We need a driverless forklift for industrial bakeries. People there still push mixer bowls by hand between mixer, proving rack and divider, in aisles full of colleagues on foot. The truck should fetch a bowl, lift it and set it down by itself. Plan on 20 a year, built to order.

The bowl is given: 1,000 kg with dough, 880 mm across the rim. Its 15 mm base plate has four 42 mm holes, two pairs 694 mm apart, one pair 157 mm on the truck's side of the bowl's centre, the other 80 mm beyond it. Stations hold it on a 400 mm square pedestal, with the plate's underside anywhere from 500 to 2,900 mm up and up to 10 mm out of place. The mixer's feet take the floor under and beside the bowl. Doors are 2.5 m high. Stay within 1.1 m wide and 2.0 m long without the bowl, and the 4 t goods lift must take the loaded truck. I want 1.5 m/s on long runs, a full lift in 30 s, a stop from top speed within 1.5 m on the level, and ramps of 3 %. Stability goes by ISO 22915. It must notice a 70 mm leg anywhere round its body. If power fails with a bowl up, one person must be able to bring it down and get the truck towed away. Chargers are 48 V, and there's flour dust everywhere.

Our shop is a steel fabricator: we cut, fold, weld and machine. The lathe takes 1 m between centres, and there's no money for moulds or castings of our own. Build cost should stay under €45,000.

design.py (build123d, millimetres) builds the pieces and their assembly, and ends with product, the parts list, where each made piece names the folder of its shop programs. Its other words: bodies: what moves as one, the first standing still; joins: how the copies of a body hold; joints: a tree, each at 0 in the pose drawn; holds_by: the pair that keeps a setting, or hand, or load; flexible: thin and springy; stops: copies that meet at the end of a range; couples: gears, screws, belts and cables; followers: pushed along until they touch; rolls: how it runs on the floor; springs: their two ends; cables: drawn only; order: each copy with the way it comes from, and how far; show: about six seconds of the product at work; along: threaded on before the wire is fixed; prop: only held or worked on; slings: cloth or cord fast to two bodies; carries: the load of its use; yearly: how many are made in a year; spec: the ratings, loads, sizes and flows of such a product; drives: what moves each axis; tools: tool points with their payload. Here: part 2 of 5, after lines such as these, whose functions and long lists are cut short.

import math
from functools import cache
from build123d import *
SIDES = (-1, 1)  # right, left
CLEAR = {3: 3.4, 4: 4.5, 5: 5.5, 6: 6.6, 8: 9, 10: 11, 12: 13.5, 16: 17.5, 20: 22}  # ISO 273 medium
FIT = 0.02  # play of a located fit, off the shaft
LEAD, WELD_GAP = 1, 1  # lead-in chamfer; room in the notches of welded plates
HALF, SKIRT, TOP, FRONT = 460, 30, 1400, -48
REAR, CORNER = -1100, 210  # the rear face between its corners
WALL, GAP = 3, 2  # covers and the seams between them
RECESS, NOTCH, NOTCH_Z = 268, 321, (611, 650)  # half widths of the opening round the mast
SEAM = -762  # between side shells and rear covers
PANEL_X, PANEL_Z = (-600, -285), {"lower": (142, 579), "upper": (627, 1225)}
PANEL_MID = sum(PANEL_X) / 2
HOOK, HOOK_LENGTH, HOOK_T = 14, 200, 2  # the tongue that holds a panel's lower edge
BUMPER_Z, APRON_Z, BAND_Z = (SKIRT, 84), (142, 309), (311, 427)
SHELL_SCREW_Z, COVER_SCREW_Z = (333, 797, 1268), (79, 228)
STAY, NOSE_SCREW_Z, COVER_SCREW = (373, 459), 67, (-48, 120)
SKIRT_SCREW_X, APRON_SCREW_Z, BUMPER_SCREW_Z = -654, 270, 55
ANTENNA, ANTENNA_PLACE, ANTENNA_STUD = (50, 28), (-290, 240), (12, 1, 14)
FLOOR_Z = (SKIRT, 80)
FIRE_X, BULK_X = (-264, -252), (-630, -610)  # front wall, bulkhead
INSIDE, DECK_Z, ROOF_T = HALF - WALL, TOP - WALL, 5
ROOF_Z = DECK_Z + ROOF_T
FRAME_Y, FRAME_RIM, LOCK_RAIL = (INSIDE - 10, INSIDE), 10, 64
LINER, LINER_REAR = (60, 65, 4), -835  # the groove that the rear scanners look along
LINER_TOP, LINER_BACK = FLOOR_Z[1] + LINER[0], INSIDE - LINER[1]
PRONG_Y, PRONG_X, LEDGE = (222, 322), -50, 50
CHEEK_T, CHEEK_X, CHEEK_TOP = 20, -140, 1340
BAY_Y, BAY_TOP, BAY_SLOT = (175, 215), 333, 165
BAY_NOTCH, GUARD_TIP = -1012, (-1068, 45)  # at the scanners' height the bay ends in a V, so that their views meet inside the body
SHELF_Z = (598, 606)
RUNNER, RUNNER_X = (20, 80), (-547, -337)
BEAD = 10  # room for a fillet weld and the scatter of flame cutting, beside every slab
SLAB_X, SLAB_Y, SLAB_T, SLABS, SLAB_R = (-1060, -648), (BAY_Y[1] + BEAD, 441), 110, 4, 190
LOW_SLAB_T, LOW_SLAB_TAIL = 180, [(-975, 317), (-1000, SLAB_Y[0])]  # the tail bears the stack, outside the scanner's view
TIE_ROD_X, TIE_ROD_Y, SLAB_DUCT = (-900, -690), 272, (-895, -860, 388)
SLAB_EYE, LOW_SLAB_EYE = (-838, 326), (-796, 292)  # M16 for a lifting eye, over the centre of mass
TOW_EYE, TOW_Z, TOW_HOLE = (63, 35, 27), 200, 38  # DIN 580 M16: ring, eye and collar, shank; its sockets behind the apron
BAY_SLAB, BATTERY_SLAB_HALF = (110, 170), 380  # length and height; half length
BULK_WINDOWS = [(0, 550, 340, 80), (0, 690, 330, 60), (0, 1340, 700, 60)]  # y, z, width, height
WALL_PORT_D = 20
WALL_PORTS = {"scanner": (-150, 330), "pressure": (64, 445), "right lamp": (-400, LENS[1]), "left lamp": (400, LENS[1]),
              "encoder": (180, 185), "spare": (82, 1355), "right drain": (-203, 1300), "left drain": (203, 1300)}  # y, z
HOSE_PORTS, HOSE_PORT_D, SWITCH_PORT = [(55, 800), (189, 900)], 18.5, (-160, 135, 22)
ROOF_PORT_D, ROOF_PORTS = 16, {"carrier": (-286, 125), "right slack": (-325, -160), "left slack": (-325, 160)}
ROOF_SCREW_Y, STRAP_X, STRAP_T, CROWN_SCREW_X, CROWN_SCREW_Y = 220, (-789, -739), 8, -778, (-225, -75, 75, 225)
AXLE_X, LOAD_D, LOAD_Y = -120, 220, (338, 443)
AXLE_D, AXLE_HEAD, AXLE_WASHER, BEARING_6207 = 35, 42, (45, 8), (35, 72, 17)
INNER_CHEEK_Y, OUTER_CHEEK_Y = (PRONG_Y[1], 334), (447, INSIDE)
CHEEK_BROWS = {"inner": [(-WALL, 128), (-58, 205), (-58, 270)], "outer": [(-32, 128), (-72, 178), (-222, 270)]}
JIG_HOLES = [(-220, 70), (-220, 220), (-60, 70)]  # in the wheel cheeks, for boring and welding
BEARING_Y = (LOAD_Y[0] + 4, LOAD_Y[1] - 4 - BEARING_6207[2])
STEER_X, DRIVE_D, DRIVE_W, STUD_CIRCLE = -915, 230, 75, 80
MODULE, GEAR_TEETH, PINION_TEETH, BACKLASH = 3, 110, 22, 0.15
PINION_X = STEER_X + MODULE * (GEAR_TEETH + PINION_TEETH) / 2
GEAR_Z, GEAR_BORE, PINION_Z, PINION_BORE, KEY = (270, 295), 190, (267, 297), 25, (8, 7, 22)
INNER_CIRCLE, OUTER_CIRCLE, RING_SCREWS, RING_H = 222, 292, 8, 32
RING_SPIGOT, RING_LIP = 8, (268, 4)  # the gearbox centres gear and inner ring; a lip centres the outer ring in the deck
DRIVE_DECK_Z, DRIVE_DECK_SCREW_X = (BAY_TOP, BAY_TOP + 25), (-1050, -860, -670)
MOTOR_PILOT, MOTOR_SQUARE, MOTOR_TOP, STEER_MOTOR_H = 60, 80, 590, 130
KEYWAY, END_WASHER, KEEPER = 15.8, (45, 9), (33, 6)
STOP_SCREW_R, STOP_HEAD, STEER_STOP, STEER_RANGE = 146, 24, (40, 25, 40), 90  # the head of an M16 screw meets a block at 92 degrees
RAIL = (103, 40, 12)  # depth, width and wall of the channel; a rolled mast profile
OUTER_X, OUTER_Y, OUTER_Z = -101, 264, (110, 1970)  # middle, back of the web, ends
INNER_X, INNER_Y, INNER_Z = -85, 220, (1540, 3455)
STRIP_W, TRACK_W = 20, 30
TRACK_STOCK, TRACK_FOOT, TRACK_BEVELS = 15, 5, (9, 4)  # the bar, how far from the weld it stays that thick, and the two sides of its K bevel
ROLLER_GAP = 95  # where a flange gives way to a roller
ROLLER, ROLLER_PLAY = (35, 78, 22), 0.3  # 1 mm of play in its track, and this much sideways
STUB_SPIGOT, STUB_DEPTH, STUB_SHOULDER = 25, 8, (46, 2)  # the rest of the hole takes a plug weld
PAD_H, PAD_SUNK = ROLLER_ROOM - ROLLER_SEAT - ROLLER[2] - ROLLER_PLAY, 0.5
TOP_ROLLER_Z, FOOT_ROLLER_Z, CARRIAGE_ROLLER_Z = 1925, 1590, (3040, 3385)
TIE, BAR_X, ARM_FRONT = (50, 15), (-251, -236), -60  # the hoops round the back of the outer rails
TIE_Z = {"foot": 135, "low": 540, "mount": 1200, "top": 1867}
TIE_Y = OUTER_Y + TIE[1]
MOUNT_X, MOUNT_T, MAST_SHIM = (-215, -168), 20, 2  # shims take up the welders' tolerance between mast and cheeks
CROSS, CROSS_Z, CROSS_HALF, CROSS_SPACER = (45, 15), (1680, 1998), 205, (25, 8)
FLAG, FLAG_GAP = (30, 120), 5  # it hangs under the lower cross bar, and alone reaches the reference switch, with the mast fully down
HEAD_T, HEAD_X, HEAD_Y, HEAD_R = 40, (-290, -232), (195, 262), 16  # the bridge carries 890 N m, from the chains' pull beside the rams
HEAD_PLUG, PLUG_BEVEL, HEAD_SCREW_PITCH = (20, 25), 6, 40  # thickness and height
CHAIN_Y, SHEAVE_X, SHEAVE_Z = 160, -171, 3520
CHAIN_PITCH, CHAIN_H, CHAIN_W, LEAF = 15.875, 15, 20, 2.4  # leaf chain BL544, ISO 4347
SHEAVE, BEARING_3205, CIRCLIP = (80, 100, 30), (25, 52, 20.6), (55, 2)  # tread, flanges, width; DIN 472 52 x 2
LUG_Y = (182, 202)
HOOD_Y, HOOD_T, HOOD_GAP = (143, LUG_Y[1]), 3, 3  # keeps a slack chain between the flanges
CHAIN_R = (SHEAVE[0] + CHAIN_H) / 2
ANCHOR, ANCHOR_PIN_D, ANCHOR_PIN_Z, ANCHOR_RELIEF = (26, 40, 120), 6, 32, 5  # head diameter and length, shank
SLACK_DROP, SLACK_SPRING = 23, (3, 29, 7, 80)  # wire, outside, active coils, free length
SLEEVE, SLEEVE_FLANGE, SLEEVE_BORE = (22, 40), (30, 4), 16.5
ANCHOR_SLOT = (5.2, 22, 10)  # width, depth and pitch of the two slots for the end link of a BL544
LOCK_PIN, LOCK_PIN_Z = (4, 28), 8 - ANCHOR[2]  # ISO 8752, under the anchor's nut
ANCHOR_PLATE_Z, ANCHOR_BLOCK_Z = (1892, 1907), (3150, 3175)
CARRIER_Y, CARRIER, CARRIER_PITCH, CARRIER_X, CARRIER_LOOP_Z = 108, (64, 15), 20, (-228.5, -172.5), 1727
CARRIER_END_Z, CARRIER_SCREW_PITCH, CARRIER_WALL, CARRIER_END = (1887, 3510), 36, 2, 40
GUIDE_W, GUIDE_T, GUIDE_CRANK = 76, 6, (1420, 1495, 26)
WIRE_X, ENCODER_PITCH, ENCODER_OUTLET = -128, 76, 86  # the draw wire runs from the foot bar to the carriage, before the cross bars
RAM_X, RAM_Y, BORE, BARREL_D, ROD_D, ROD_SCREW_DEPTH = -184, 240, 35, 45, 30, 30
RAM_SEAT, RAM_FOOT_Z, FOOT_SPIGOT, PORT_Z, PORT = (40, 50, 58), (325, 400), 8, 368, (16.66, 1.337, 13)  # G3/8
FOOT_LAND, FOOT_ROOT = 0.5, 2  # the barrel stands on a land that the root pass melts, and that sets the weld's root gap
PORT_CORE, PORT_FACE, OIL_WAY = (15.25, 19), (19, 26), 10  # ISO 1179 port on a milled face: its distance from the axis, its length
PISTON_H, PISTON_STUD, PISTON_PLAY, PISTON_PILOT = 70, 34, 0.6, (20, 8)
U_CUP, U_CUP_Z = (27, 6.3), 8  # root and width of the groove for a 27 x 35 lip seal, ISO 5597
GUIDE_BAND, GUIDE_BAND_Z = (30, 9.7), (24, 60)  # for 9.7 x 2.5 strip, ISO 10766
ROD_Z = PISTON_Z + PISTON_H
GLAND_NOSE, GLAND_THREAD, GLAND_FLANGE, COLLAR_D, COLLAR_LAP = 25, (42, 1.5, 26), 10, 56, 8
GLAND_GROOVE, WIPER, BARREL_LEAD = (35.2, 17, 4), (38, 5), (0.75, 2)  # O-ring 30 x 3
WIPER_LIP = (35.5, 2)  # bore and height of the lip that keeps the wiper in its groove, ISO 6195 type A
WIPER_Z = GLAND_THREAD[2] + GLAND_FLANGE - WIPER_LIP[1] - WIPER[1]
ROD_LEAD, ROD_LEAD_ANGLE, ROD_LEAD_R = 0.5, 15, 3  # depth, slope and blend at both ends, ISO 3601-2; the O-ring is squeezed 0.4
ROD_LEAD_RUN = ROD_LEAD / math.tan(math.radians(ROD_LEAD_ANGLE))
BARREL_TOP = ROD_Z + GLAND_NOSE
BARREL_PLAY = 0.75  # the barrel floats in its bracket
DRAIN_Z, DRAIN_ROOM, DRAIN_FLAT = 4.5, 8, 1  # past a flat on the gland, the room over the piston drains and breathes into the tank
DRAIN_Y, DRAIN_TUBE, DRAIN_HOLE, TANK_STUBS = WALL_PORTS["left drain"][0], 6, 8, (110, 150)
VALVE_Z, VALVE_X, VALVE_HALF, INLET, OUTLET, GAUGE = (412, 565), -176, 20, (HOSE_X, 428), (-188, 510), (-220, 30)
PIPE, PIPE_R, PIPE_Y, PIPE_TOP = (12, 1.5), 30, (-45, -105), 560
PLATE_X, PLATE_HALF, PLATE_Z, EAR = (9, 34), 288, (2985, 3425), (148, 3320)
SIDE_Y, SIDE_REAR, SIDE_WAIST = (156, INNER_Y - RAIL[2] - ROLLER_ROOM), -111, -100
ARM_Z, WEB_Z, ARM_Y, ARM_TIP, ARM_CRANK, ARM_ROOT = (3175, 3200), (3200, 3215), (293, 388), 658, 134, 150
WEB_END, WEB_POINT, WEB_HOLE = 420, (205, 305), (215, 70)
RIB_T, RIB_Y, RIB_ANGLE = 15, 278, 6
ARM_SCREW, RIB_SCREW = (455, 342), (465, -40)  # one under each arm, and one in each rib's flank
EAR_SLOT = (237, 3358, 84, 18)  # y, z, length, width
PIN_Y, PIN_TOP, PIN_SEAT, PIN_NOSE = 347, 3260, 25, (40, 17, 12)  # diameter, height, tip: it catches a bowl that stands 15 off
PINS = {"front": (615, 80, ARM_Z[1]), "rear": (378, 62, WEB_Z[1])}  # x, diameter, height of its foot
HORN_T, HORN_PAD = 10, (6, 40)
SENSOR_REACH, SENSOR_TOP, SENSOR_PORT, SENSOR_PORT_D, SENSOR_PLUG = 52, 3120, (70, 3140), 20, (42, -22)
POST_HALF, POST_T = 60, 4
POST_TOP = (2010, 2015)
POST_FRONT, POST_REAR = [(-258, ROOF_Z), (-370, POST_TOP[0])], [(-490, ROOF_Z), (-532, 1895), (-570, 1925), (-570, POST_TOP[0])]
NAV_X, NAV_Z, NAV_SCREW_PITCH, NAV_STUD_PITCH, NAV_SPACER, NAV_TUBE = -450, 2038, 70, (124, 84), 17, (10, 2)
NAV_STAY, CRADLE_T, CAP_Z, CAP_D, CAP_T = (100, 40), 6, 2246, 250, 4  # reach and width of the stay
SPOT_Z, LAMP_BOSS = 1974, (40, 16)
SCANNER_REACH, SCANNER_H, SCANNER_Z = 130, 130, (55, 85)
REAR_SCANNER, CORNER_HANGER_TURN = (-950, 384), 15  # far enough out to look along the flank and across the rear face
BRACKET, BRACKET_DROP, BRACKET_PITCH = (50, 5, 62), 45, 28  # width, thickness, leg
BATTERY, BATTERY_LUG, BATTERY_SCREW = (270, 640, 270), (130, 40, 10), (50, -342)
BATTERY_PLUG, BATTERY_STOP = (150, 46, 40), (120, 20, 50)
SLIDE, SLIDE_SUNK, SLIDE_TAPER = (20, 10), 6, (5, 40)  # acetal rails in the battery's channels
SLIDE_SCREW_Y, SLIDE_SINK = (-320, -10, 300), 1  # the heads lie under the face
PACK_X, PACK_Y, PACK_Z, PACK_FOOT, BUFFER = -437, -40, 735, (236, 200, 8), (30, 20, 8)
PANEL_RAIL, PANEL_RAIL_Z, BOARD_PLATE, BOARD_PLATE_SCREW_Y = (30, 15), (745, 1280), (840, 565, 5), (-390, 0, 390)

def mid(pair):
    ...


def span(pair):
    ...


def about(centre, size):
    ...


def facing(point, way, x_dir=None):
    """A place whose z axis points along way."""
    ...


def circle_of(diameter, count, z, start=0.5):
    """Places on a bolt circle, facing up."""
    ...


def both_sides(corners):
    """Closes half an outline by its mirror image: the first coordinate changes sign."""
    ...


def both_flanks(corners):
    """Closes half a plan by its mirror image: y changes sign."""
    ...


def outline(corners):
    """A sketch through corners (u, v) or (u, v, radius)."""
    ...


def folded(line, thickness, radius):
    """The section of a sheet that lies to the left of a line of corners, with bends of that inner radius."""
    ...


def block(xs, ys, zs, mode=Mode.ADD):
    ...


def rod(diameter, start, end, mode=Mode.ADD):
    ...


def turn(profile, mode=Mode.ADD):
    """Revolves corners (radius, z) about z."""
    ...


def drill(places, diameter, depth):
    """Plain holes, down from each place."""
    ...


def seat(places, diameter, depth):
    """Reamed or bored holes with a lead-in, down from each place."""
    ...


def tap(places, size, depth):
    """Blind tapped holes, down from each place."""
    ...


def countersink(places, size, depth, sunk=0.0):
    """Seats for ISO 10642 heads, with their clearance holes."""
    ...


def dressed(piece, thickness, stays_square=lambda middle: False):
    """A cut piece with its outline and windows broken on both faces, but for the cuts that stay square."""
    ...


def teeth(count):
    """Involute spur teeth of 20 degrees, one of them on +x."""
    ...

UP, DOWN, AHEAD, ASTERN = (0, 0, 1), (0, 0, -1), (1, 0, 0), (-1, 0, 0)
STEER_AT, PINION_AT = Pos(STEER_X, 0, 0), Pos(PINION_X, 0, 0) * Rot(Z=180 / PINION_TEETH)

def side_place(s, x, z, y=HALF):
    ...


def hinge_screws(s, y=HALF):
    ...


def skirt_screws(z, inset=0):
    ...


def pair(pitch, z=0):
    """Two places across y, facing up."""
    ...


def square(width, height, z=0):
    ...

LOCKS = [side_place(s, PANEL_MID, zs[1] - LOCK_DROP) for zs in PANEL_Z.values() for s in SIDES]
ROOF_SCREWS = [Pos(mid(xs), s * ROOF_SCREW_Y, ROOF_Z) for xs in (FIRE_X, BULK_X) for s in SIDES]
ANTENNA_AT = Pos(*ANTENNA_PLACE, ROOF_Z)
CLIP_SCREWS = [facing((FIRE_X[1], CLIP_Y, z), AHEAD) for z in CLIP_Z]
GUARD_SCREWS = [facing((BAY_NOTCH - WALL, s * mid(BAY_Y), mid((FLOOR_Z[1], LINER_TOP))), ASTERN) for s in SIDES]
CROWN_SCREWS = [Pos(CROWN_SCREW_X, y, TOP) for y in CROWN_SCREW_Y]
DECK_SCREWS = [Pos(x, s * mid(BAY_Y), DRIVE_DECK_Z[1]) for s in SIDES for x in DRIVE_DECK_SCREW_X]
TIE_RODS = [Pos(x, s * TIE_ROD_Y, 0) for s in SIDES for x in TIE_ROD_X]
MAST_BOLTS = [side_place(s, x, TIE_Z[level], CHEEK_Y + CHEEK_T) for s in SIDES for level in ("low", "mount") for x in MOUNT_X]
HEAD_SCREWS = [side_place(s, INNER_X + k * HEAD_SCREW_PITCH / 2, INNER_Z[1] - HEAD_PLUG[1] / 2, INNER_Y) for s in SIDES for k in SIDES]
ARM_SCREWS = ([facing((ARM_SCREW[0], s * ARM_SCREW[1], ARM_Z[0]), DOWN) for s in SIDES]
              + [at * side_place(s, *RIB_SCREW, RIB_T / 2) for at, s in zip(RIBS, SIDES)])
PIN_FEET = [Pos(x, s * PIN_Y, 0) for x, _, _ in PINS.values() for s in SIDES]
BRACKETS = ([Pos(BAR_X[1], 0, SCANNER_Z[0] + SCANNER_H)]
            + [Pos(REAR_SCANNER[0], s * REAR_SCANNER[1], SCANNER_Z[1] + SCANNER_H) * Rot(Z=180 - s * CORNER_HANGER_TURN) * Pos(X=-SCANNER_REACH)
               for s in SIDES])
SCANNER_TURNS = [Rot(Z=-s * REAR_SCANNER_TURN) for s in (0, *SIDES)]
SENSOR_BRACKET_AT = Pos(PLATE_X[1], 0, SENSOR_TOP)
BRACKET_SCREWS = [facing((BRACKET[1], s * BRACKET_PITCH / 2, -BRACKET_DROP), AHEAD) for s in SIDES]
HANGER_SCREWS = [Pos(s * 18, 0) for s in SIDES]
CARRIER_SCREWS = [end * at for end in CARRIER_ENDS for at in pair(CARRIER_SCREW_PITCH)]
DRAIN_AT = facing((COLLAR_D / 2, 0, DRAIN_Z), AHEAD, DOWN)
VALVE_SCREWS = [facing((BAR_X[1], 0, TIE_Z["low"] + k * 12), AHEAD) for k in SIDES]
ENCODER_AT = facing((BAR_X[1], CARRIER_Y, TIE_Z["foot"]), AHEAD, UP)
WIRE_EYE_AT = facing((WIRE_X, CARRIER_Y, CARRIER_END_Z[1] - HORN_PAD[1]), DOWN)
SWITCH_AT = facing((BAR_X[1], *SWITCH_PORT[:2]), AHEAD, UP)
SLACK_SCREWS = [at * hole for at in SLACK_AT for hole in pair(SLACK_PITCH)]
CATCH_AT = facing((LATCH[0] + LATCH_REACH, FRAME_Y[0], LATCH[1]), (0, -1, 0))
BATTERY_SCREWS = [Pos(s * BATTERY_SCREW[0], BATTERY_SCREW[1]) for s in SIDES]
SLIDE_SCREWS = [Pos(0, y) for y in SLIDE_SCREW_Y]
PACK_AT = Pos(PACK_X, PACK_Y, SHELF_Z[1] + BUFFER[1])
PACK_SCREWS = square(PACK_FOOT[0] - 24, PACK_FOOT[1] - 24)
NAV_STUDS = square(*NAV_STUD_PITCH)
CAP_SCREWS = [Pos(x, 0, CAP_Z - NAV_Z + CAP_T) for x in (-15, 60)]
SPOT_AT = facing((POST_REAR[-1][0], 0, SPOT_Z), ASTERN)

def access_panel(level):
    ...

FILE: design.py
def make_upper_panel():
    return dressed(access_panel("upper"), WALL)


def make_lower_panel():
    return dressed(access_panel("lower"), WALL)


def make_panel_hook():
    """A Z that reaches over the side frame's rail."""
    back, web = -WALL - span(FRAME_Y) - 1.5, HOOK + 2
    with BuildPart() as hook:
        with BuildSketch(Plane.YZ):
            add(folded([(web + 24, -WALL), (web, -WALL), (web, back), (web - 9, back)], HOOK_T, HOOK_T))
        extrude(amount=HOOK_LENGTH / 2, both=True)
    return hook.part


def roof_sheet():
    with BuildPart() as roof:
        with BuildSketch(Plane.XY.offset(DECK_Z)):
            add(outline(both_flanks([(FIRE_X[1] + 3, RECESS - 1, 2), (SEAM, RECESS - 1, 2)])))
            with Locations((mid((POST_FRONT[0][0], POST_REAR[0][0])), 0)):
                RectangleRounded(140, 70, 20, mode=Mode.SUBTRACT)
            with Locations(*ROOF_PORTS.values()):
                Circle(ROOF_PORT_D / 2, mode=Mode.SUBTRACT)
        extrude(amount=ROOF_T)
        drill(ROOF_SCREWS, CLEAR[6], ROOF_T)
        drill([ANTENNA_AT], ANTENNA_STUD[0] + 0.5, ROOF_T)
    return roof.part


def make_roof():
    return dressed(roof_sheet(), ROOF_T)


def make_crown_strap():
    """Under the roof's rear edge."""
    with BuildPart() as strap:
        block(STRAP_X, (-RECESS + 10, RECESS - 10), (DECK_Z - STRAP_T, DECK_Z))
        drill(CROWN_SCREWS, 6, WALL + STRAP_T)
    return strap.part


# Sensor post

def post_side_sheet():
    with BuildPart() as side:
        with BuildSketch(Plane.XZ):
            add(outline(POST_FRONT + POST_REAR[::-1]))
        extrude(amount=POST_T / 2, both=True)
    return side.part


def make_post_side():
    return dressed(post_side_sheet(), POST_T)


def make_post_front():
    with BuildPart() as front:
        with BuildSketch():
            Rectangle(2 * (POST_HALF - POST_T), round(math.dist(*POST_FRONT)) - 1, align=(Align.CENTER, Align.MIN))
        extrude(amount=-POST_T)
    return front.part


def make_post_back():
    with BuildPart() as back:
        with BuildSketch(Plane.XZ):
            add(folded(POST_REAR[::-1][:-1] + [(POST_REAR[0][0], ROOF_Z + 0.2)], POST_T, POST_T))
        extrude(amount=POST_HALF - POST_T, both=True)
        drill([SPOT_AT], CLEAR[16], POST_T)
    return back.part


def make_lamp_boss():
    """Inside the post, tapped M16 x 1.5 for the lamp's stud."""
    width, thickness = LAMP_BOSS
    with BuildPart() as boss:
        Box(width, width, thickness, align=(Align.CENTER, Align.CENTER, Align.MAX))
        drill([Pos()], 16, thickness)
    return boss.part


def post_top_sheet():
    with BuildPart() as top:
        with BuildSketch(Plane.XY.offset(POST_TOP[0])):
            add(outline(both_flanks([(POST_FRONT[1][0], POST_HALF, 3), (POST_REAR[-1][0], POST_HALF, 3)])))
            with Locations((NAV_X, 0)):
                Circle(ROOF_PORT_D / 2, mode=Mode.SUBTRACT)
        extrude(amount=span(POST_TOP))
        drill([Pos(NAV_X, 0, POST_TOP[1]) * at for at in NAV_STUDS], 5, span(POST_TOP))
    return top.part


def make_post_top():
    return dressed(post_top_sheet(), span(POST_TOP))


def make_nav_spacer():
    with BuildPart() as spacer:
        Cylinder(NAV_TUBE[0] / 2, NAV_SPACER, align=(Align.CENTER, Align.CENTER, Align.MIN))
        Hole(NAV_TUBE[0] / 2 - NAV_TUBE[1])
    return spacer.part


def cradle_sheet():
    """Base for the navigation laser, with the stay that carries its cap."""
    top, end = CAP_Z - NAV_Z, NAV_STUD_PITCH[0] / 2 + 12
    with BuildPart() as cradle:
        with BuildSketch(Plane.XZ):
            add(folded([(-end, -CRADLE_T), (NAV_STAY[0], -CRADLE_T), (NAV_STAY[0], top), (-30, top)], CRADLE_T, 10))
        extrude(amount=NAV_STAY[1] / 2, both=True)
        with BuildSketch():
            RectangleRounded(2 * end, 2 * POST_HALF, 6)
        extrude(amount=-CRADLE_T)
        drill([Pos()], 24, CRADLE_T)
        drill(NAV_STUDS + pair(NAV_SCREW_PITCH), CLEAR[5], CRADLE_T)
        drill(CAP_SCREWS, 5, CAP_T + CRADLE_T)
    return cradle.part


def make_nav_cradle():
    return dressed(cradle_sheet(), CRADLE_T)


def cap_sheet():
    with BuildPart() as cap:
        with BuildSketch(Plane.XY.offset(CAP_Z - NAV_Z)):
            Circle(CAP_D / 2)
        extrude(amount=CAP_T)
        drill(CAP_SCREWS, CLEAR[5], CAP_T)
    return cap.part


def make_nav_cap():
    return dressed(cap_sheet(), CAP_T)


# Chassis: one weldment

def flat_bar(x, y, z):
    with BuildPart() as bar:
        Box(x, y, z)
    return bar.part


def floor_blank():
    front = FIRE_X[0]
    with BuildPart() as floor:
        with BuildSketch(Plane.XY.offset(FLOOR_Z[0])):
            half = [(STEER_X + BAY_SLOT, BAY_SLOT, 60), (REAR + WALL, BAY_SLOT), (REAR + WALL, INSIDE, CORNER - WALL),
                    (PANEL_X[0] + GAP, INSIDE), (PANEL_X[0] + GAP, HALF),
                    (PANEL_X[1] - GAP, HALF), (PANEL_X[1] - GAP, INSIDE), (front, INSIDE), (front, PRONG_Y[1]),
                    (PRONG_X, PRONG_Y[1]), (PRONG_X, PRONG_Y[0], 10), (front, PRONG_Y[0])]
            add(outline(both_flanks(half)))
        extrude(amount=span(FLOOR_Z))
        drill([at * Pos(Z=FLOOR_Z[1]) for at in TIE_RODS], 20, span(FLOOR_Z))
        tap(skirt_screws(BUMPER_SCREW_Z, WALL), 10, 18)
    return floor.part


def make_floor():
    return dressed(floor_blank(), span(FLOOR_Z))


def front_wall_blank():
    with BuildPart() as wall:
        with BuildSketch(Plane.YZ.offset(FIRE_X[0])):
            near, far = PRONG_Y[0] - 1.5 * WELD_GAP, PRONG_Y[1] + 1.5 * WELD_GAP
            prong = [(near, SKIRT), (near, FLOOR_Z[1]), (far, FLOOR_Z[1]), (far, SKIRT)]
            add(outline(both_sides(prong + [(INSIDE, SKIRT), (INSIDE, 1290), (375, 1378), (RECESS - 2, 1378), (RECESS - 2, DECK_Z)])))
            for ports, diameter in ((WALL_PORTS.values(), WALL_PORT_D), (HOSE_PORTS, HOSE_PORT_D), ([SWITCH_PORT[:2]], SWITCH_PORT[2])):
                with Locations(*ports):
                    Circle(diameter / 2, mode=Mode.SUBTRACT)
        extrude(amount=span(FIRE_X))
        drill(CLIP_SCREWS, 5, span(FIRE_X))
        tap([side_place(s, mid(FIRE_X), z, INSIDE) for s in SIDES for z in SHELL_SCREW_Z + COVER_SCREW_Z], 6, 14)
        tap([at * Pos(Z=-ROOF_T) for at in ROOF_SCREWS[:2]], 6, 14)
    return wall.part


def make_front_wall():
    return dressed(front_wall_blank(), span(FIRE_X))


def make_bulkhead():
    edge = FRAME_Y[0]
    with BuildPart() as bulkhead:
        with BuildSketch(Plane.YZ.offset(BULK_X[0])):
            half = [(LINER_BACK - WELD_GAP, FLOOR_Z[1]), (LINER_BACK - WELD_GAP, LINER_TOP), (edge, LINER_TOP),
                    (edge, 1335), (400, 1386), (RECESS - 2, 1386), (RECESS - 2, DECK_Z)]
            add(outline(both_sides(half)))
            for y, z, width, height in BULK_WINDOWS:
                with Locations((y, z)):
                    RectangleRounded(width, height, 20, mode=Mode.SUBTRACT)
        extrude(amount=span(BULK_X))
        tap([at * Pos(Z=-ROOF_T) for at in ROOF_SCREWS[2:]], 6, 14)
    return bulkhead.part


def make_side_frame():
    """Behind the side shell: carries the access panels, the hinges and the band."""
    rear, ear, (lower, upper) = SEAM + GAP, SEAM - 40, PANEL_Z.values()
    on_face = lambda places: [side_place(-1, at.position.X, at.position.Z, span(FRAME_Y) / 2) for at in places]
    with BuildPart() as frame:
        with BuildSketch(Plane.XZ):
            add(outline([(FIRE_X[0], LINER_TOP), (FIRE_X[0], upper[1] + 15), (rear, upper[1] + 15, 10),
                         (rear, BAND_Z[1] - 10), (ear, BAND_Z[1] - 10, 10), (ear, LINER_TOP)]))
            for zs in (lower, upper):
                with Locations((PANEL_MID, (zs[0] + HOOK + zs[1] - LOCK_RAIL) / 2)):
                    RectangleRounded(span(PANEL_X) - 2 * FRAME_RIM, span(zs) - HOOK - LOCK_RAIL, 4, mode=Mode.SUBTRACT)
        extrude(amount=span(FRAME_Y) / 2, both=True)
        drill(on_face(LOCKS[::2] + skirt_screws(APRON_SCREW_Z)[:1]), 10, span(FRAME_Y))
        drill(on_face(hinge_screws(-1) + [CATCH_AT]), 5, span(FRAME_Y))
    return frame.part


def make_liner():
    width, depth, wall = LINER
    with BuildPart() as liner:
        with BuildSketch(Plane.YZ):
            Rectangle(width, depth, align=(Align.CENTER, Align.MIN))
            with Locations((0, wall)):
                Rectangle(width - 2 * wall, depth, align=(Align.CENTER, Align.MIN), mode=Mode.SUBTRACT)
        extrude(amount=(FIRE_X[0] - LINER_REAR) / 2, both=True)
    return liner.part


def make_cheek():
    """Side wall of the mast recess; the mast is bolted to it."""
    with BuildPart() as cheek:
        with BuildSketch(Plane.XZ):
            add(outline([(FIRE_X[1], FLOOR_Z[1]), (CHEEK_X, FLOOR_Z[1]), (CHEEK_X, CHEEK_TOP + 20, 10), (FIRE_X[1], CHEEK_TOP + 38)]))
            with Locations(*[(at.position.X, at.position.Z) for at in MAST_BOLTS[:4]]):
                Circle(CLEAR[16] / 2, mode=Mode.SUBTRACT)
        extrude(amount=CHEEK_T / 2, both=True)
    return cheek.part


def wheel_cheek(brow, bore, thickness):
    with BuildPart() as plate:
        with BuildSketch(Plane.XZ):
            add(outline([(FIRE_X[1], SKIRT + 2), (brow[0][0], SKIRT + 2), *brow, (FIRE_X[1], brow[-1][1])]))
            with Locations(*JIG_HOLES):
                Circle(CLEAR[6] / 2, mode=Mode.SUBTRACT)
        extrude(amount=thickness / 2, both=True)
        seat([side_place(s, AXLE_X, LOAD_D / 2, thickness / 2) for s in SIDES], bore, thickness / 2)
    return plate.part


def inner_cheek_blank():
    """The axle is clamped to it."""
    with BuildPart() as cheek:
        add(wheel_cheek(CHEEK_BROWS["inner"], AXLE_D, span(INNER_CHEEK_Y)))
        tap([facing((-WALL, 0, NOSE_SCREW_Z), AHEAD)], 6, 14)
    return cheek.part


def make_inner_cheek():
    return dressed(inner_cheek_blank(), span(INNER_CHEEK_Y))


def make_outer_cheek():
    with BuildPart() as cheek:
        add(wheel_cheek(CHEEK_BROWS["outer"], AXLE_HEAD, span(OUTER_CHEEK_Y)))
        drill([side_place(-1, *COVER_SCREW, span(OUTER_CHEEK_Y) / 2)], 6, span(OUTER_CHEEK_Y))
    return cheek.part


def make_ledge():
    """The outer rails stand on these."""
    with BuildPart() as ledge:
        Box(LEDGE, LEDGE, OUTER_Z[0] - FLOOR_Z[1], align=(Align.CENTER, Align.CENTER, Align.MIN))
    return ledge.part


def make_stay():
    length = FRONT - WALL - FIRE_X[1]
    with BuildPart() as stay:
        Cylinder(8, length, align=(Align.CENTER, Align.CENTER, Align.MIN))
        tap([Pos(Z=length)], 6, 14)
    return stay.part


def make_bay_wall():
    """Notched at the rear for the scanners' view, and tapped there for a towing eye."""
    with BuildPart() as wall:
        block((REAR + WALL, BULK_X[0]), about(0, span(BAY_Y)), (FLOOR_Z[1], BAY_TOP))
        block((REAR, BAY_NOTCH), about(0, span(BAY_Y)), (FLOOR_Z[1], LINER_TOP), Mode.SUBTRACT)
        tap([Pos(x, 0, BAY_TOP) for x in DRIVE_DECK_SCREW_X], 12, 24)
        tap([facing((REAR + WALL, 0, APRON_SCREW_Z), ASTERN)], 10, 18)
        tap([facing((REAR + WALL, 0, TOW_Z), ASTERN)], 16, 30)
        tap([facing((BAY_NOTCH, 0, GUARD_SCREWS[0].position.Z), ASTERN)], 6, 14)
    return wall.part


def make_steer_stop():
    with BuildPart() as stop:
        Box(STEER_STOP[2], STEER_STOP[0], STEER_STOP[1], align=(Align.MAX, Align.CENTER, Align.MAX))
    return stop.part


def make_runner():
    with BuildPart() as runner:
        Box(RUNNER[0], 2 * (LINER_BACK - 5), RUNNER[1])
        tap([Pos(Z=RUNNER[1] / 2) * at for at in SLIDE_SCREWS], 5, 10)
    return runner.part


def make_battery_slide():
    """The battery is pushed in along two of these, which its channels find by the taper."""
    (width, height), (taper, length), near = SLIDE, SLIDE_TAPER, 5 - LINER_BACK
    with BuildPart() as slide:
        with BuildSketch():
            add(outline(both_sides([(width / 2 - taper, near), (width / 2, near + length), (width / 2, BATTERY[1] / 2)])))
        extrude(amount=height)
        countersink([Pos(Z=height) * at for at in SLIDE_SCREWS], 5, height, SLIDE_SINK)
    return slide.part


def make_battery_slab():
    """Counterweight between the runners; the battery is screwed to it."""
    with BuildPart() as slab:
        block(about(0, span(RUNNER_X) - RUNNER[0] - 2 * BEAD), about(0, 2 * BATTERY_SLAB_HALF), (-RUNNER[1], 0))
        tap(BATTERY_SCREWS, 10, 20)
    return slab.part


def make_battery_stop():
    return flat_bar(*BATTERY_STOP)


def make_bay_slab():
    """Counterweight under the steering pinion."""
    return flat_bar(BAY_SLAB[0], 2 * (BAY_Y[0] - BEAD), BAY_SLAB[1])


def make_shelf():
    with BuildPart() as shelf:
        block((BULK_X[1], FIRE_X[0]), (-FRAME_Y[0], FRAME_Y[0]), SHELF_Z)
        drill([PACK_AT * at * Pos(Z=-BUFFER[1]) for at in PACK_SCREWS], 8, span(SHELF_Z))
    return shelf.part


def make_panel_rail():
    with BuildPart() as rail:
        Box(BOARD_PLATE[0], *PANEL_RAIL, align=(Align.CENTER, Align.CENTER, Align.MAX))
        drill([Pos(y, 0) for y in BOARD_PLATE_SCREW_Y], 8, PANEL_RAIL[1])
    return rail.part


def make_low_slab():
    """Its slanted face carries a rear scanner."""
    wall, outer = BRACKETS[2], LINER_BACK - BEAD
    slant = [(wall.position.X + (y - wall.position.Y) * math.tan(math.radians(CORNER_HANGER_TURN)), y) for y in (outer, LOW_SLAB_TAIL[0][1])]
    with BuildPart() as slab:
        with BuildSketch():
            add(outline([(SLAB_X[1], SLAB_Y[0]), (SLAB_X[1], outer), *slant, *LOW_SLAB_TAIL]))
        extrude(amount=LOW_SLAB_T / 2, both=True)
        drill([Pos(x, TIE_ROD_Y, LOW_SLAB_T / 2) for x in TIE_ROD_X], CLEAR[20], LOW_SLAB_T)
        tap([facing((*LOW_SLAB_EYE, s * LOW_SLAB_T / 2), (0, 0, s)) for s in SIDES], 16, 30)
        tap([Pos(Z=-FLOOR_Z[1] - LOW_SLAB_T / 2) * wall * at * Pos(Z=-BRACKET[1]) for at in BRACKET_SCREWS], 6, 14)
    return slab.part


def make_slab():
    """Counterweight, with a duct for the rear scanner's cable."""
    (rear, front), (inner, outer) = SLAB_X, SLAB_Y
    with BuildPart() as slab:
        with BuildSketch():
            add(outline([(rear, inner), (rear, outer, SLAB_R), (front, outer), (front, inner)]))
            with Locations((mid(SLAB_DUCT), outer)):
                RectangleRounded(span(SLAB_DUCT), 2 * (outer - SLAB_DUCT[2]), 10, mode=Mode.SUBTRACT)
        extrude(amount=SLAB_T / 2, both=True)
        drill([Pos(x, TIE_ROD_Y, SLAB_T / 2) for x in TIE_ROD_X], CLEAR[20], SLAB_T)
        tap([facing((*SLAB_EYE, s * SLAB_T / 2), (0, 0, s)) for s in SIDES], 16, 30)
    return slab.part


# Load wheels: unbraked. With its cover off and the truck jacked up, a wheel comes out once a spanner has undone its bolt from the front

def make_axle():
    head, end = BEARING_Y[1] + BEARING_6207[2], OUTER_CHEEK_Y[1] - 1
    tip, r, big = INNER_CHEEK_Y[0] + 1, (AXLE_D - FIT) / 2, (AXLE_HEAD - 2 * FIT) / 2
    with BuildPart() as axle:
        turn([(0, 0), (r - LEAD, 0), (r, LEAD), (r, head - tip), (big, head - tip), (big, end - tip - LEAD), (big - LEAD, end - tip), (0, end - tip)])
        tap([facing((0, 0, 0), DOWN)], 12, 26)
    return axle.part


def ring(bore, outside, length):
    with BuildPart() as part:
        turn([(bore / 2, 0), (outside / 2, 0), (outside / 2, length), (bore / 2, length)])
    return part.part


def make_axle_collar():
    return ring(AXLE_D + 0.2, 44, BEARING_Y[0] - INNER_CHEEK_Y[1])


def make_bearing_sleeve():
    return ring(AXLE_D + 0.2, 44, span(BEARING_Y) - BEARING_6207[2])


def make_axle_washer():
    return ring(CLEAR[12], *AXLE_WASHER)


def end_disc(diameter, thickness, size, sunk=0.0):
    """A washer with a countersunk screw that closes the end of a shaft."""
    r, mouth, bore = diameter / 2, 1.12 * size + sunk, CLEAR[size] / 2
    with BuildPart() as disc:
        turn([(bore, 0), (r, 0), (r, thickness - LEAD), (r - LEAD, thickness), (mouth, thickness), (bore, thickness - mouth + bore)])
    return disc.part


def make_end_washer():
    return end_disc(*END_WASHER, 12)


def make_keeper():
    return end_disc(*KEEPER, 8)


def make_thrust_pad():
    return end_disc(STUB_SHOULDER[0], PAD_H, 8, PAD_SUNK)


# Steering

def make_drive_deck():
    with BuildPart() as deck:
        with BuildSketch(Plane.XY.offset(DRIVE_DECK_Z[0])):
            add(outline(both_flanks([(SLAB_X[1], BAY_Y[1], 10), (REAR + 10, BAY_Y[1], 10)])))
        extrude(amount=span(DRIVE_DECK_Z))
        seat([facing((STEER_X, 0, z), (0, 0, s)) for s, z in zip(SIDES, DRIVE_DECK_Z)], RING_LIP[0], span(DRIVE_DECK_Z) / 2)
        seat([Pos(PINION_X, 0, DRIVE_DECK_Z[1])], MOTOR_PILOT, span(DRIVE_DECK_Z))
        drill(DECK_SCREWS, CLEAR[12], span(DRIVE_DECK_Z))
        drill([STEER_AT * at for at in circle_of(OUTER_CIRCLE, RING_SCREWS, DRIVE_DECK_Z[1])], CLEAR[10], span(DRIVE_DECK_Z))
        drill([Pos(PINION_X, 0) * at for at in square(MOTOR_SQUARE, MOTOR_SQUARE, DRIVE_DECK_Z[1])], 8, span(DRIVE_DECK_Z))
    return deck.part


def make_steering_gear():
    with BuildPart() as gear:
        extrude(teeth(GEAR_TEETH), span(GEAR_Z))
        seat([facing((0, 0, 0), DOWN)], GEAR_BORE, span(GEAR_Z))
        drill(circle_of(INNER_CIRCLE, RING_SCREWS, span(GEAR_Z)), CLEAR[10], span(GEAR_Z))
        drill([facing((STOP_SCREW_R, 0, 0), DOWN)], 16, span(GEAR_Z))
    return gear.part

def make_pinion():
    with BuildPart() as pinion:
        extrude(teeth(PINION_TEETH), span(PINION_Z))
        seat([Pos(Z=span(PINION_Z))], PINION_BORE, span(PINION_Z))
        block((0, KEYWAY), about(0, KEY[0]), (0, span(PINION_Z)), Mode.SUBTRACT)  # DIN 6885
    return pinion.part


# Mast

def channel(length):
    """A rail along z: the back of its web on y = 0, its flanges toward +y."""
    depth, width, wall = RAIL
    block(about(0, depth), (0, width), (0, length))
    block(about(0, depth - 2 * wall), (wall, width), (0, length), Mode.SUBTRACT)


def outer_rail(s):
    """The left one is the right one's mirror image, and is turned half round in the mast."""
    length = span(OUTER_Z)
    with BuildPart() as rail:
        channel(length)
        block((0, RAIL[0]), (RAIL[2], RAIL[1]), (length - ROLLER_GAP, length), Mode.SUBTRACT)
        seat([side_place(1, INNER_X - OUTER_X, TOP_ROLLER_Z - OUTER_Z[0], RAIL[2])], STUB_SPIGOT, RAIL[2])
        if s > 0:
            mirror(about=Plane.YZ, mode=Mode.REPLACE)
    return rail.part


def make_right_outer_rail():
    return outer_rail(-1)


def make_left_outer_rail():
    return outer_rail(1)


def inner_rail(s):
    with BuildPart() as rail:
        channel(span(INNER_Z))
        seat([side_place(-1, OUTER_X - INNER_X, FOOT_ROLLER_Z - INNER_Z[0], 0)], STUB_SPIGOT, RAIL[2])
        drill([Pos(-INNER_X, INNER_Y, -INNER_Z[0]) * at for at in HEAD_SCREWS[:2]], CLEAR[10], RAIL[2])
        if s > 0:
            mirror(about=Plane.YZ, mode=Mode.REPLACE)
    return rail.part


def make_right_inner_rail():
    return inner_rail(-1)


def make_left_inner_rail():
    return inner_rail(1)


def flange(side, width, length, root, bevels):
    """Stands on y = 0 with a K bevel, its track on that side in x. The welds fill both grooves; they are left out."""
    (back, front), face = bevels, RAIL[2]
    foot = [(root, TRACK_FOOT), (face, TRACK_FOOT)] if root > face else []
    section = [(0, back), (back, 0), (root - front, 0), (root, front), *foot, (face, width), (0, width)]
    with BuildPart() as bar:
        with BuildSketch():
            add(outline([(side * (u - face / 2), v) for u, v in section]))
        extrude(amount=length / 2, both=True)
    return bar.part


def make_front_flange():
    """Bears only when the empty mast rocks."""
    return flange(-1, STRIP_W, span(INNER_Z), RAIL[2], [TRACK_BEVELS[1]] * 2)


def make_rear_flange():
    """The track of a top roller, which bears on it with 10 kN. It is welded right through its foot, which the milling leaves alone."""
    return flange(1, TRACK_W, span(INNER_Z) - ROLLER_GAP, TRACK_STOCK, TRACK_BEVELS)


def make_cross_bar():
    return flat_bar(CROSS[1], 2 * CROSS_HALF, CROSS[0])


def make_cross_spacer():
    return flat_bar(CROSS_SPACER[1], CROSS_SPACER[0], CROSS[0])


def make_hoop_arm():
    return flat_bar(ARM_FRONT - BAR_X[1], TIE[1], TIE[0])


def make_mount_arm():
    with BuildPart() as arm:
        Box(ARM_FRONT - BAR_X[1], MOUNT_T, TIE[0])
        drill([side_place(-1, x - mid((BAR_X[1], ARM_FRONT)), 0, MOUNT_T / 2) for x in MOUNT_X], 16, MOUNT_T)
    return arm.part


def make_mast_shim():
    """Drops over a pair of mast bolts."""
    with BuildPart() as shim:
        with BuildSketch(Plane.XZ):
            with Locations((mid(MOUNT_X), 0)):
                Rectangle(span(MOUNT_X) + 40, TIE[0])
            with Locations(*[(x, -TIE[0] / 2) for x in MOUNT_X]):
                SlotCenterToCenter(TIE[0], CLEAR[16], rotation=90, mode=Mode.SUBTRACT)
        extrude(amount=MAST_SHIM / 2, both=True)
    return shim.part


def make_switch_flag():
    return flat_bar(CROSS[1], *FLAG)


def make_foot_bar():
    with BuildPart() as bar:
        block(BAR_X, (-TIE_Y, TIE_Y), (FLOOR_Z[1], TIE_Z["foot"] + TIE[0] / 2))
        drill([BRACKETS[0] * at * Pos(Z=-BRACKET[1]) for at in BRACKET_SCREWS], 6, TIE[1])
        drill([ENCODER_AT * at for at in pair(ENCODER_PITCH)], 5, TIE[1])
        drill([SWITCH_AT], 18, TIE[1])  # M18 x 1
    return bar.part


def make_low_bar():
    with BuildPart() as bar:
        block(BAR_X, (-TIE_Y, TIE_Y), about(TIE_Z["low"], TIE[0]))
        drill(VALVE_SCREWS, 8, TIE[1])
    return bar.part


def make_top_bar():
    with BuildPart() as bar:
        block(BAR_X, (-TIE_Y, TIE_Y), about(TIE_Z["top"], TIE[0]))
        drill(CARRIER_SCREWS[:2] + SLACK_SCREWS, 5, TIE[1])
    return bar.part


def guide_blank():
    """The cable carrier's fixed run lies against it."""
    low, high, jog = GUIDE_CRANK
    centre = [(CARRIER_Y + jog, TIE_Z["low"] + TIE[0] / 2), (CARRIER_Y + jog, low), (CARRIER_Y, high), (CARRIER_Y, TIE_Z["top"] - TIE[0] / 2)]
    with BuildPart() as guide:
        with BuildSketch(Plane.YZ.offset(BAR_X[1] - GUIDE_T - 1)):
            add(outline([(y - GUIDE_W / 2, z) for y, z in centre] + [(y + GUIDE_W / 2, z) for y, z in centre[::-1]]))
        extrude(amount=GUIDE_T)
    return guide.part


def make_guide():
    return dressed(guide_blank(), GUIDE_T)


def make_anchor_plate():
    """Holds the ram's barrel and the chain's fixed anchor."""
    rail, inner = OUTER_X - RAIL[0] / 2, CHAIN_Y - 18
    with BuildPart() as plate:
        with BuildSketch():
            add(outline([(BAR_X[0], inner), (-180, inner, 8), (-167, CROSS_HALF + 4), (rail, CROSS_HALF + 4), (rail, TIE_Y), (BAR_X[0], TIE_Y)]))
            with Locations((RAM_X, RAM_Y)):
                Circle(BARREL_D / 2 + BARREL_PLAY, mode=Mode.SUBTRACT)
            with Locations((SHEAVE_X - CHAIN_R, CHAIN_Y)):
                Circle(CLEAR[16] / 2, mode=Mode.SUBTRACT)
            with Locations((RAM_X, DRAIN_Y)):
                Circle(DRAIN_HOLE / 2, mode=Mode.SUBTRACT)
        extrude(amount=span(ANCHOR_PLATE_Z) / 2, both=True)
    return plate.part


def make_ram_seat():
    rail = OUTER_X - RAIL[0] / 2 - RAM_X
    with BuildPart() as pad:
        block((rail - RAM_SEAT[2], rail), about(0, RAM_SEAT[0]), (-RAM_SEAT[1], 0))
        drill([Pos()], CLEAR[12], RAM_SEAT[1])
    return pad.part


def stub(spigot, shoulder, journal):
    """A stub axle from (diameter, length) of its welded spigot, its shoulder and its journal, tapped M8."""
    a, b, c, top = (spigot[0] - 2 * FIT) / 2, shoulder[0] / 2, (journal[0] - FIT) / 2, shoulder[1] + journal[1]
    with BuildPart() as part:
        turn([(0, -spigot[1]), (a - LEAD, -spigot[1]), (a, LEAD - spigot[1]), (a, 0), (b, 0), (b, shoulder[1]),
              (c, shoulder[1]), (c, top - LEAD), (c - LEAD, top), (0, top)])
        tap([Pos(Z=top)], 8, 16)
    return part.part


def make_roller_stub():
    return stub((STUB_SPIGOT, STUB_DEPTH), STUB_SHOULDER, (ROLLER[0], ROLLER[2] - 0.2))


def make_sheave_stub():
    return stub((STUB_SPIGOT, span(LUG_Y)), (32, LUG_Y[0] - CHAIN_Y - BEARING_3205[2] / 2), (BEARING_3205[0], BEARING_3205[2] - 0.2))


def make_sheave():
    tread, flange, half = (size / 2 for size in SHEAVE)
    bore, rest, groove = (BEARING_3205[1] - FIT) / 2, BEARING_3205[2] / 2, CIRCLIP[0] / 2  # an N7 seat
    lip = -rest - CIRCLIP[1] - 0.15
    with BuildPart() as sheave:
        turn([(bore, 0.5 - half), (bore + 0.5, -half), (flange, -half), (flange, 3 - half), (tread, 3 - half),
              (tread, half - 3), (flange, half - 3), (flange, half), (bore - 2.5, half),
              (bore - 2.5, rest), (bore, rest), (bore, -rest), (groove, -rest), (groove, lip), (bore, lip)])
    return sheave.part


def head_blank():
    front, inner = INNER_X + RAIL[0] / 2, INNER_Y - RAIL[1]
    half = [(HEAD_X[1], inner, HEAD_R), (front, inner), (front, INNER_Y + STRIP_W), (-140, INNER_Y + STRIP_W),
            (-160, HEAD_Y[1]), (-212, HEAD_Y[1]), (HEAD_X[0], HEAD_Y[0])]
    with BuildPart() as plate:
        with BuildSketch():
            add(outline(both_flanks(half)))
        extrude(amount=HEAD_T)
        drill([Pos(RAM_X, s * RAM_Y, HEAD_T) for s in SIDES], CLEAR[16], HEAD_T)
    return plate.part


def make_head_plate():
    return dressed(head_blank(), HEAD_T)


def make_head_plug():
    """Reaches into the top of an inner rail, where it also stops the carriage's roller. A fillet holds its open side, a flush weld its bevel."""
    with BuildPart() as plug:
        Box(RAIL[0] - 2 * RAIL[2] - 1, *HEAD_PLUG)
        chamfer(plug.edges().group_by(Axis.Z)[-1].sort_by(Axis.Y)[-1], PLUG_BEVEL)
        drill([side_place(-1, k * HEAD_SCREW_PITCH / 2, 0, HEAD_PLUG[0] / 2) for k in SIDES], 10, HEAD_PLUG[0])
    return plug.part


def make_sheave_lug():
    rise = SHEAVE_Z - INNER_Z[1] - HEAD_T
    with BuildPart() as lug:
        with BuildSketch():
            add(outline([(-40, -rise), (40, -rise), (28, 30, 20), (-28, 30, 20)]))
        extrude(amount=-span(LUG_Y))
        seat([Pos()], STUB_SPIGOT, span(LUG_Y))
    return lug.part


def hood_sheet():
    """Stands on the head plate and spans a sheave; z = 0 is the sheave's axis."""
    reach, foot = CHAIN_R + CHAIN_H / 2 + HOOD_GAP, INNER_Z[1] + HEAD_T - SHEAVE_Z
    with BuildPart() as hood:
        with BuildSketch(Plane.XZ):
            add(folded(both_sides([(-reach, foot), (-reach, reach)]), HOOD_T, reach - HOOD_T))
        extrude(amount=span(HOOD_Y) / 2, both=True)
    return hood.part


def make_chain_hood():
    return dressed(hood_sheet(), HOOD_T)


def make_chain_anchor():
    """M16, with a relief under its head."""
    diameter, head, shank = ANCHOR
    r = diameter / 2
    with BuildPart() as anchor:
        turn([(0, -shank), (6.5, -shank), (8, 1.5 - shank), (8, -ANCHOR_RELIEF), (6.6, -ANCHOR_RELIEF), (6.6, 0),
              (r, 0), (r, head - LEAD), (r - LEAD, head), (0, head)])
        for s in SIDES:
            block((-r, r), about(s * ANCHOR_SLOT[2] / 2, ANCHOR_SLOT[0]), (head - ANCHOR_SLOT[1], head), Mode.SUBTRACT)
        rod(ANCHOR_PIN_D, (0, -r, ANCHOR_PIN_Z), (0, r, ANCHOR_PIN_Z), Mode.SUBTRACT)
        rod(LOCK_PIN[0], (0, -r, LOCK_PIN_Z), (0, r, LOCK_PIN_Z), Mode.SUBTRACT)
    return anchor.part


def make_anchor_sleeve():
    """Seats the spring at z = 0, and takes the chain's pull past it to the anchor plate."""
    (diameter, length), (collar, thickness), bore = SLEEVE, SLEEVE_FLANGE, SLEEVE_BORE / 2
    with BuildPart() as sleeve:
        turn([(bore, -thickness), (collar / 2, -thickness), (collar / 2, 0), (diameter / 2, 0), (diameter / 2, length), (bore, length)])
    return sleeve.part


def make_anchor_spring():
    wire, outside = SLACK_SPRING[:2]
    return ring(outside - 2 * wire, outside, SLEEVE[1])


# Rams

def make_barrel():
    """Honed cylinder tube, with a flat lead-in for the seal."""
    length, (rise, run) = BARREL_TOP - RAM_FOOT_Z[1], BARREL_LEAD
    with BuildPart() as barrel:
        turn([(BORE / 2, 0), (BARREL_D / 2, 0), (BARREL_D / 2, length), (BORE / 2 + rise, length), (BORE / 2, length - run)])
    return barrel.part


def make_ram_foot():
    """Its bevel takes a weld through the barrel's wall, backed by the spigot and dressed flush; the weld is left out."""
    height, r, spigot = span(RAM_FOOT_Z), BARREL_D / 2, (BORE - 0.2) / 2
    top, port, face = height + FOOT_SPIGOT, PORT_Z - RAM_FOOT_Z[0], PORT_FACE[0]
    land, root = BORE / 2 + FOOT_LAND, height - FOOT_ROOT
    with BuildPart() as foot:
        turn([(0, 0), (r - LEAD, 0), (r, LEAD), (r, root - r + land), (land, root), (land, height), (spigot, height),
              (spigot, top - LEAD), (spigot - LEAD, top), (OIL_WAY / 2, top), (OIL_WAY / 2, port), (0, port - 0.3 * OIL_WAY)])
        tap([facing((0, 0, 0), DOWN)], 12, 18)
        block((face, r), (-r, r), about(port, PORT_FACE[1]), Mode.SUBTRACT)
        rod(PORT[0], (r, 0, port), (face - PORT[2], 0, port), Mode.SUBTRACT)
        rod(PORT_CORE[0], (r, 0, port), (face - PORT_CORE[1], 0, port), Mode.SUBTRACT)
        with Locations(facing((face - PORT_CORE[1], 0, port), ASTERN)):
            Cone(PORT_CORE[0] / 2, 0, 0.3 * PORT_CORE[0], align=(Align.CENTER, Align.CENTER, Align.MIN), mode=Mode.SUBTRACT)
    return foot.part


def make_ram_collar():
    thread, r, socket, top = GLAND_THREAD[0] / 2, COLLAR_D / 2, BARREL_D / 2 + 0.1, GLAND_THREAD[2]
    with BuildPart() as collar:
        turn([(socket, -COLLAR_LAP), (r, -COLLAR_LAP), (r, top), (thread, top), (thread, 0), (socket, 0)])
        drill([DRAIN_AT], 5, COLLAR_D / 4)
    return collar.part


def make_gland():
    """Guides the rod and stops the piston; z = 0 is the barrel's end."""
    thread, top, bore, nose = GLAND_THREAD[0] / 2, GLAND_THREAD[2], ROD_D / 2 + 0.05, BORE / 2 - 0.1
    lid, groove, seal, lip = top + GLAND_FLANGE, GLAND_GROOVE[0] / 2, GLAND_GROOVE[1], WIPER_LIP[0] / 2
    with BuildPart() as gland:
        turn([(bore, -GLAND_NOSE), (nose - 0.5, -GLAND_NOSE), (nose, 0.5 - GLAND_NOSE), (nose, DRAIN_ROOM), (thread - 1.5, DRAIN_ROOM),
              (thread, DRAIN_ROOM + 1.5), (thread, top - 4), (thread - 1.2, top - 4),
              (thread - 1.2, top), (COLLAR_D / 2, top), (COLLAR_D / 2, lid), (lip, lid), (lip, WIPER_Z + WIPER[1]),
              (WIPER[0] / 2, WIPER_Z + WIPER[1]), (WIPER[0] / 2, WIPER_Z), (bore, WIPER_Z),
              (bore, seal + GLAND_GROOVE[2] / 2), (groove, seal + GLAND_GROOVE[2] / 2),
              (groove, seal - GLAND_GROOVE[2] / 2), (bore, seal - GLAND_GROOVE[2] / 2)])
        block((nose - DRAIN_FLAT, thread), about(0, BORE), (-GLAND_NOSE, DRAIN_Z), Mode.SUBTRACT)
        drill(pair(47, lid), 4, GLAND_FLANGE)  # for a pin spanner
    return gland.part


def make_piston():
    """Runs on two guide bands, and is centred in the rod by a pilot."""
    r, top = (BORE - PISTON_PLAY) / 2, PISTON_H + PISTON_STUD
    pilot, neck = (PISTON_PILOT[0] - FIT) / 2, PISTON_H + PISTON_PILOT[1]
    with BuildPart() as piston:
        turn([(0, 0), (r - LEAD, 0), (r, LEAD), (r, PISTON_H), (pilot, PISTON_H), (pilot, neck - 0.5), (pilot - 0.5, neck),
              (6.6, neck), (6.6, neck + 5), (8, neck + 5), (8, top - 1.5), (6.5, top), (0, top)])
        for (root, width), z in ((U_CUP, U_CUP_Z), *[(GUIDE_BAND, z) for z in GUIDE_BAND_Z]):
            with Locations((0, 0, z - width / 2)):
                add(ring(root, BORE, width), mode=Mode.SUBTRACT)
    return piston.part


def make_ram_rod():
    """Either end leads in through the gland's O-ring and wiper."""
    length, pilot, deep = INNER_Z[1] - ROD_Z, PISTON_PILOT[0] / 2, PISTON_PILOT[1] + 1
    r, tip = ROD_D / 2, ROD_D / 2 - ROD_LEAD
    with BuildPart() as ram_rod:
        turn([(pilot + 0.5, 0), (tip, 0), (r, ROD_LEAD_RUN, ROD_LEAD_R), (r, length - ROD_LEAD_RUN, ROD_LEAD_R), (tip, length), (0, length),
              (0, deep + 0.5 + 0.6 * (pilot - 0.15)), (pilot - 0.15, deep + 0.5), (pilot - 0.15, deep), (pilot, deep), (pilot, 0.5)])
        tap([facing((0, 0, 0), DOWN)], 16, PISTON_STUD + 4)
        tap([Pos(Z=length)], 16, ROD_SCREW_DEPTH)
    return ram_rod.part


def make_feed_pipe():
    with BuildPart() as pipe:
        with BuildLine(Plane.YZ) as path:
            FilletPolyline([(PIPE_Y[0], INLET[1]), (PIPE_Y[1], INLET[1]), (PIPE_Y[1], PIPE_TOP)], radius=PIPE_R)
        with BuildSketch(Plane((0, PIPE_Y[0], INLET[1]), z_dir=(0, -1, 0))):
            Circle(PIPE[0] / 2)
            Circle(PIPE[0] / 2 - PIPE[1], mode=Mode.SUBTRACT)
        sweep(path=path.line)
    return pipe.part


# Carriage and cradle

def carriage_blank():
    low, high = PLATE_Z
    with BuildPart() as plate:
        with BuildSketch(Plane.YZ.offset(PLATE_X[0])):
            add(outline(both_sides([(EAR[0], low + 12), (EAR[0] + 8, low), (PLATE_HALF, low, 4),
                                    (PLATE_HALF, high, 20), (EAR[0], high, 10), (EAR[0] - 20, EAR[1], 20)])))
            with Locations(SENSOR_PORT):
                Circle(SENSOR_PORT_D / 2, mode=Mode.SUBTRACT)
            with Locations(*[(s * EAR_SLOT[0], EAR_SLOT[1]) for s in SIDES]):
                SlotOverall(*EAR_SLOT[2:], rotation=90, mode=Mode.SUBTRACT)
        extrude(amount=span(PLATE_X))
        drill([SENSOR_BRACKET_AT * at * Pos(Z=-BRACKET[1]) for at in BRACKET_SCREWS], 6, span(PLATE_X))
    return plate.part


def make_carriage_plate():
    return dressed(carriage_blank(), span(PLATE_X))


def carriage_side_blank():
    low, high = PLATE_Z[0] + 15, PLATE_Z[1]
    waist = [(SIDE_REAR, high - 75), (SIDE_WAIST, high - 90), (SIDE_WAIST, low + 90), (SIDE_REAR, low + 75)]
    with BuildPart() as side:
        with BuildSketch(Plane.XZ):
            add(outline([(PLATE_X[0], low), (PLATE_X[0], high), (SIDE_REAR, high, 15), *waist, (SIDE_REAR, low, 15)]))
        extrude(amount=span(SIDE_Y) / 2, both=True)
        seat([side_place(-1, INNER_X, z, span(SIDE_Y) / 2) for z in CARRIAGE_ROLLER_Z], STUB_SPIGOT, span(SIDE_Y))
    return side.part


def make_carriage_side():
    return dressed(carriage_side_blank(), span(SIDE_Y))


def make_anchor_block():
    x = SHEAVE_X + CHAIN_R
    with BuildPart() as anchor:
        block((-17, SIDE_WAIST - x), about(0, 35), (-span(ANCHOR_BLOCK_Z), 0))
        drill([Pos()], CLEAR[16], span(ANCHOR_BLOCK_Z))
    return anchor.part


def cradle_root():
    return [(PLATE_X[1], PLATE_HALF - 3), (ARM_CRANK, ARM_Y[1], 20)]


def arm_blank():
    with BuildPart() as arms:
        with BuildSketch(Plane.XY.offset(ARM_Z[0])):
            add(outline(both_flanks(cradle_root() + [(ARM_TIP, ARM_Y[1], 25), (ARM_TIP, ARM_Y[0], 25), (ARM_ROOT, ARM_Y[0], 80)])))
        extrude(amount=span(ARM_Z))
        seat([at * Pos(Z=ARM_Z[1]) for at in PIN_FEET], PIN_SEAT, span(ARM_Z))
        tap(ARM_SCREWS[:2], 6, 14)
    return arms.part


def make_arm_plate():
    return dressed(arm_blank(), span(ARM_Z))


def web_blank():
    with BuildPart() as web:
        with BuildSketch(Plane.XY.offset(WEB_Z[0])):
            add(outline(both_flanks(cradle_root() + [(WEB_END, ARM_Y[1], 10), (WEB_END, ARM_Y[0], 10),
                                                     (WEB_POINT[0], ARM_Y[0], 15), (WEB_POINT[1], 20, 30)])))
            with Locations((WEB_HOLE[0], 0)):
                Circle(WEB_HOLE[1] / 2, mode=Mode.SUBTRACT)
            with Locations(*PIN_FEET[2:]):
                Circle(PIN_SEAT / 2 + 0.5, mode=Mode.SUBTRACT)
        extrude(amount=span(WEB_Z))
    return web.part


def make_web_plate():
    return dressed(web_blank(), span(WEB_Z))


def rib_blank():
    with BuildPart() as rib:
        with BuildSketch(Plane.XZ):
            add(outline([(0, 0), (0, -108), (35, -108, 10), (160, -56, 60), (490, -56, 15), (528, -6), (528, 0)]))
        extrude(amount=RIB_T / 2, both=True)
        drill([side_place(1, *RIB_SCREW, RIB_T / 2)], 6, RIB_T)
    return rib.part


def make_arm_rib():
    return dressed(rib_blank(), RIB_T)


def cradle_pin(which):
    """Carries the bowl's base plate on its shoulder and centres it with a cone."""
    _, diameter, foot = PINS[which]
    r, spigot, top, nose, end = diameter / 2, (PIN_SEAT - FIT) / 2, PIN_TOP - foot, PIN_NOSE[0] / 2, ARM_Z[0] + 1 - foot
    peak, tip = top + PIN_NOSE[1], PIN_NOSE[2] / 2
    with BuildPart() as pin:
        turn([(0, end), (spigot - LEAD, end), (spigot, end + LEAD), (spigot, 0), (r - LEAD, 0), (r, LEAD), (r, top - LEAD), (r - LEAD, top),
              (nose, top), (nose, peak - nose + tip), (tip, peak), (0, peak)])
        tap([facing((0, 0, end), DOWN)], 12, 26)
    return pin.part


def make_front_pin():
    return cradle_pin("front")


def make_rear_pin():
    return cradle_pin("rear")


def horn_blank():
    """Takes the cable carrier's moving end over the inner mast's cross bars, and holds the draw wire."""
    pad, top = CARRIER_X[1] + CARRIER[1] / 2 + HORN_PAD[0], CARRIER_END_Z[1]
    with BuildPart() as horn:
        with BuildSketch(Plane.XZ):
            add(outline([(PLATE_X[0], EAR[1] - 70), (PLATE_X[0], EAR[1] - 5), (-95, top, 20), (pad, top),
                         (pad, top - HORN_PAD[1]), (WIRE_X + 16, top - HORN_PAD[1], 10)]))
        extrude(amount=HORN_T / 2, both=True)
        tap([Pos(Y=-CARRIER_Y) * WIRE_EYE_AT], 5, 13)
    return horn.part


def make_horn():
    return dressed(horn_blank(), HORN_T)


def make_horn_pad():
    face, top = CARRIER_X[1] + CARRIER[1] / 2, CARRIER_END_Z[1]
    with BuildPart() as pad:
        block((face, face + HORN_PAD[0]), about(CARRIER_Y, CARRIER[0]), (top - HORN_PAD[1], top))
        drill(CARRIER_SCREWS[2:], 5, HORN_PAD[0])
    return pad.part


def hanger(reach, turns):
    """An angle that a scanner hangs from: z = 0 is the scanner's top, x = 0 the wall."""
    width, thickness, leg = BRACKET
    with BuildPart() as angle:
        with BuildSketch(Plane.XZ):
            add(folded([(reach + 35, thickness), (0, thickness), (0, -leg)], thickness, 8))
        extrude(amount=width / 2, both=True)
        drill(BRACKET_SCREWS, CLEAR[6], thickness)
        drill([Pos(reach, 0, thickness) * turned * at for turned in turns for at in HANGER_SCREWS], CLEAR[5], thickness)
    return angle.part


def make_scanner_hanger():
    return hanger(SCANNER_REACH, SCANNER_TURNS[:1])


def make_corner_hanger():
    """Holed for the right and for the left rear scanner."""
    return hanger(SCANNER_REACH, SCANNER_TURNS[1:])
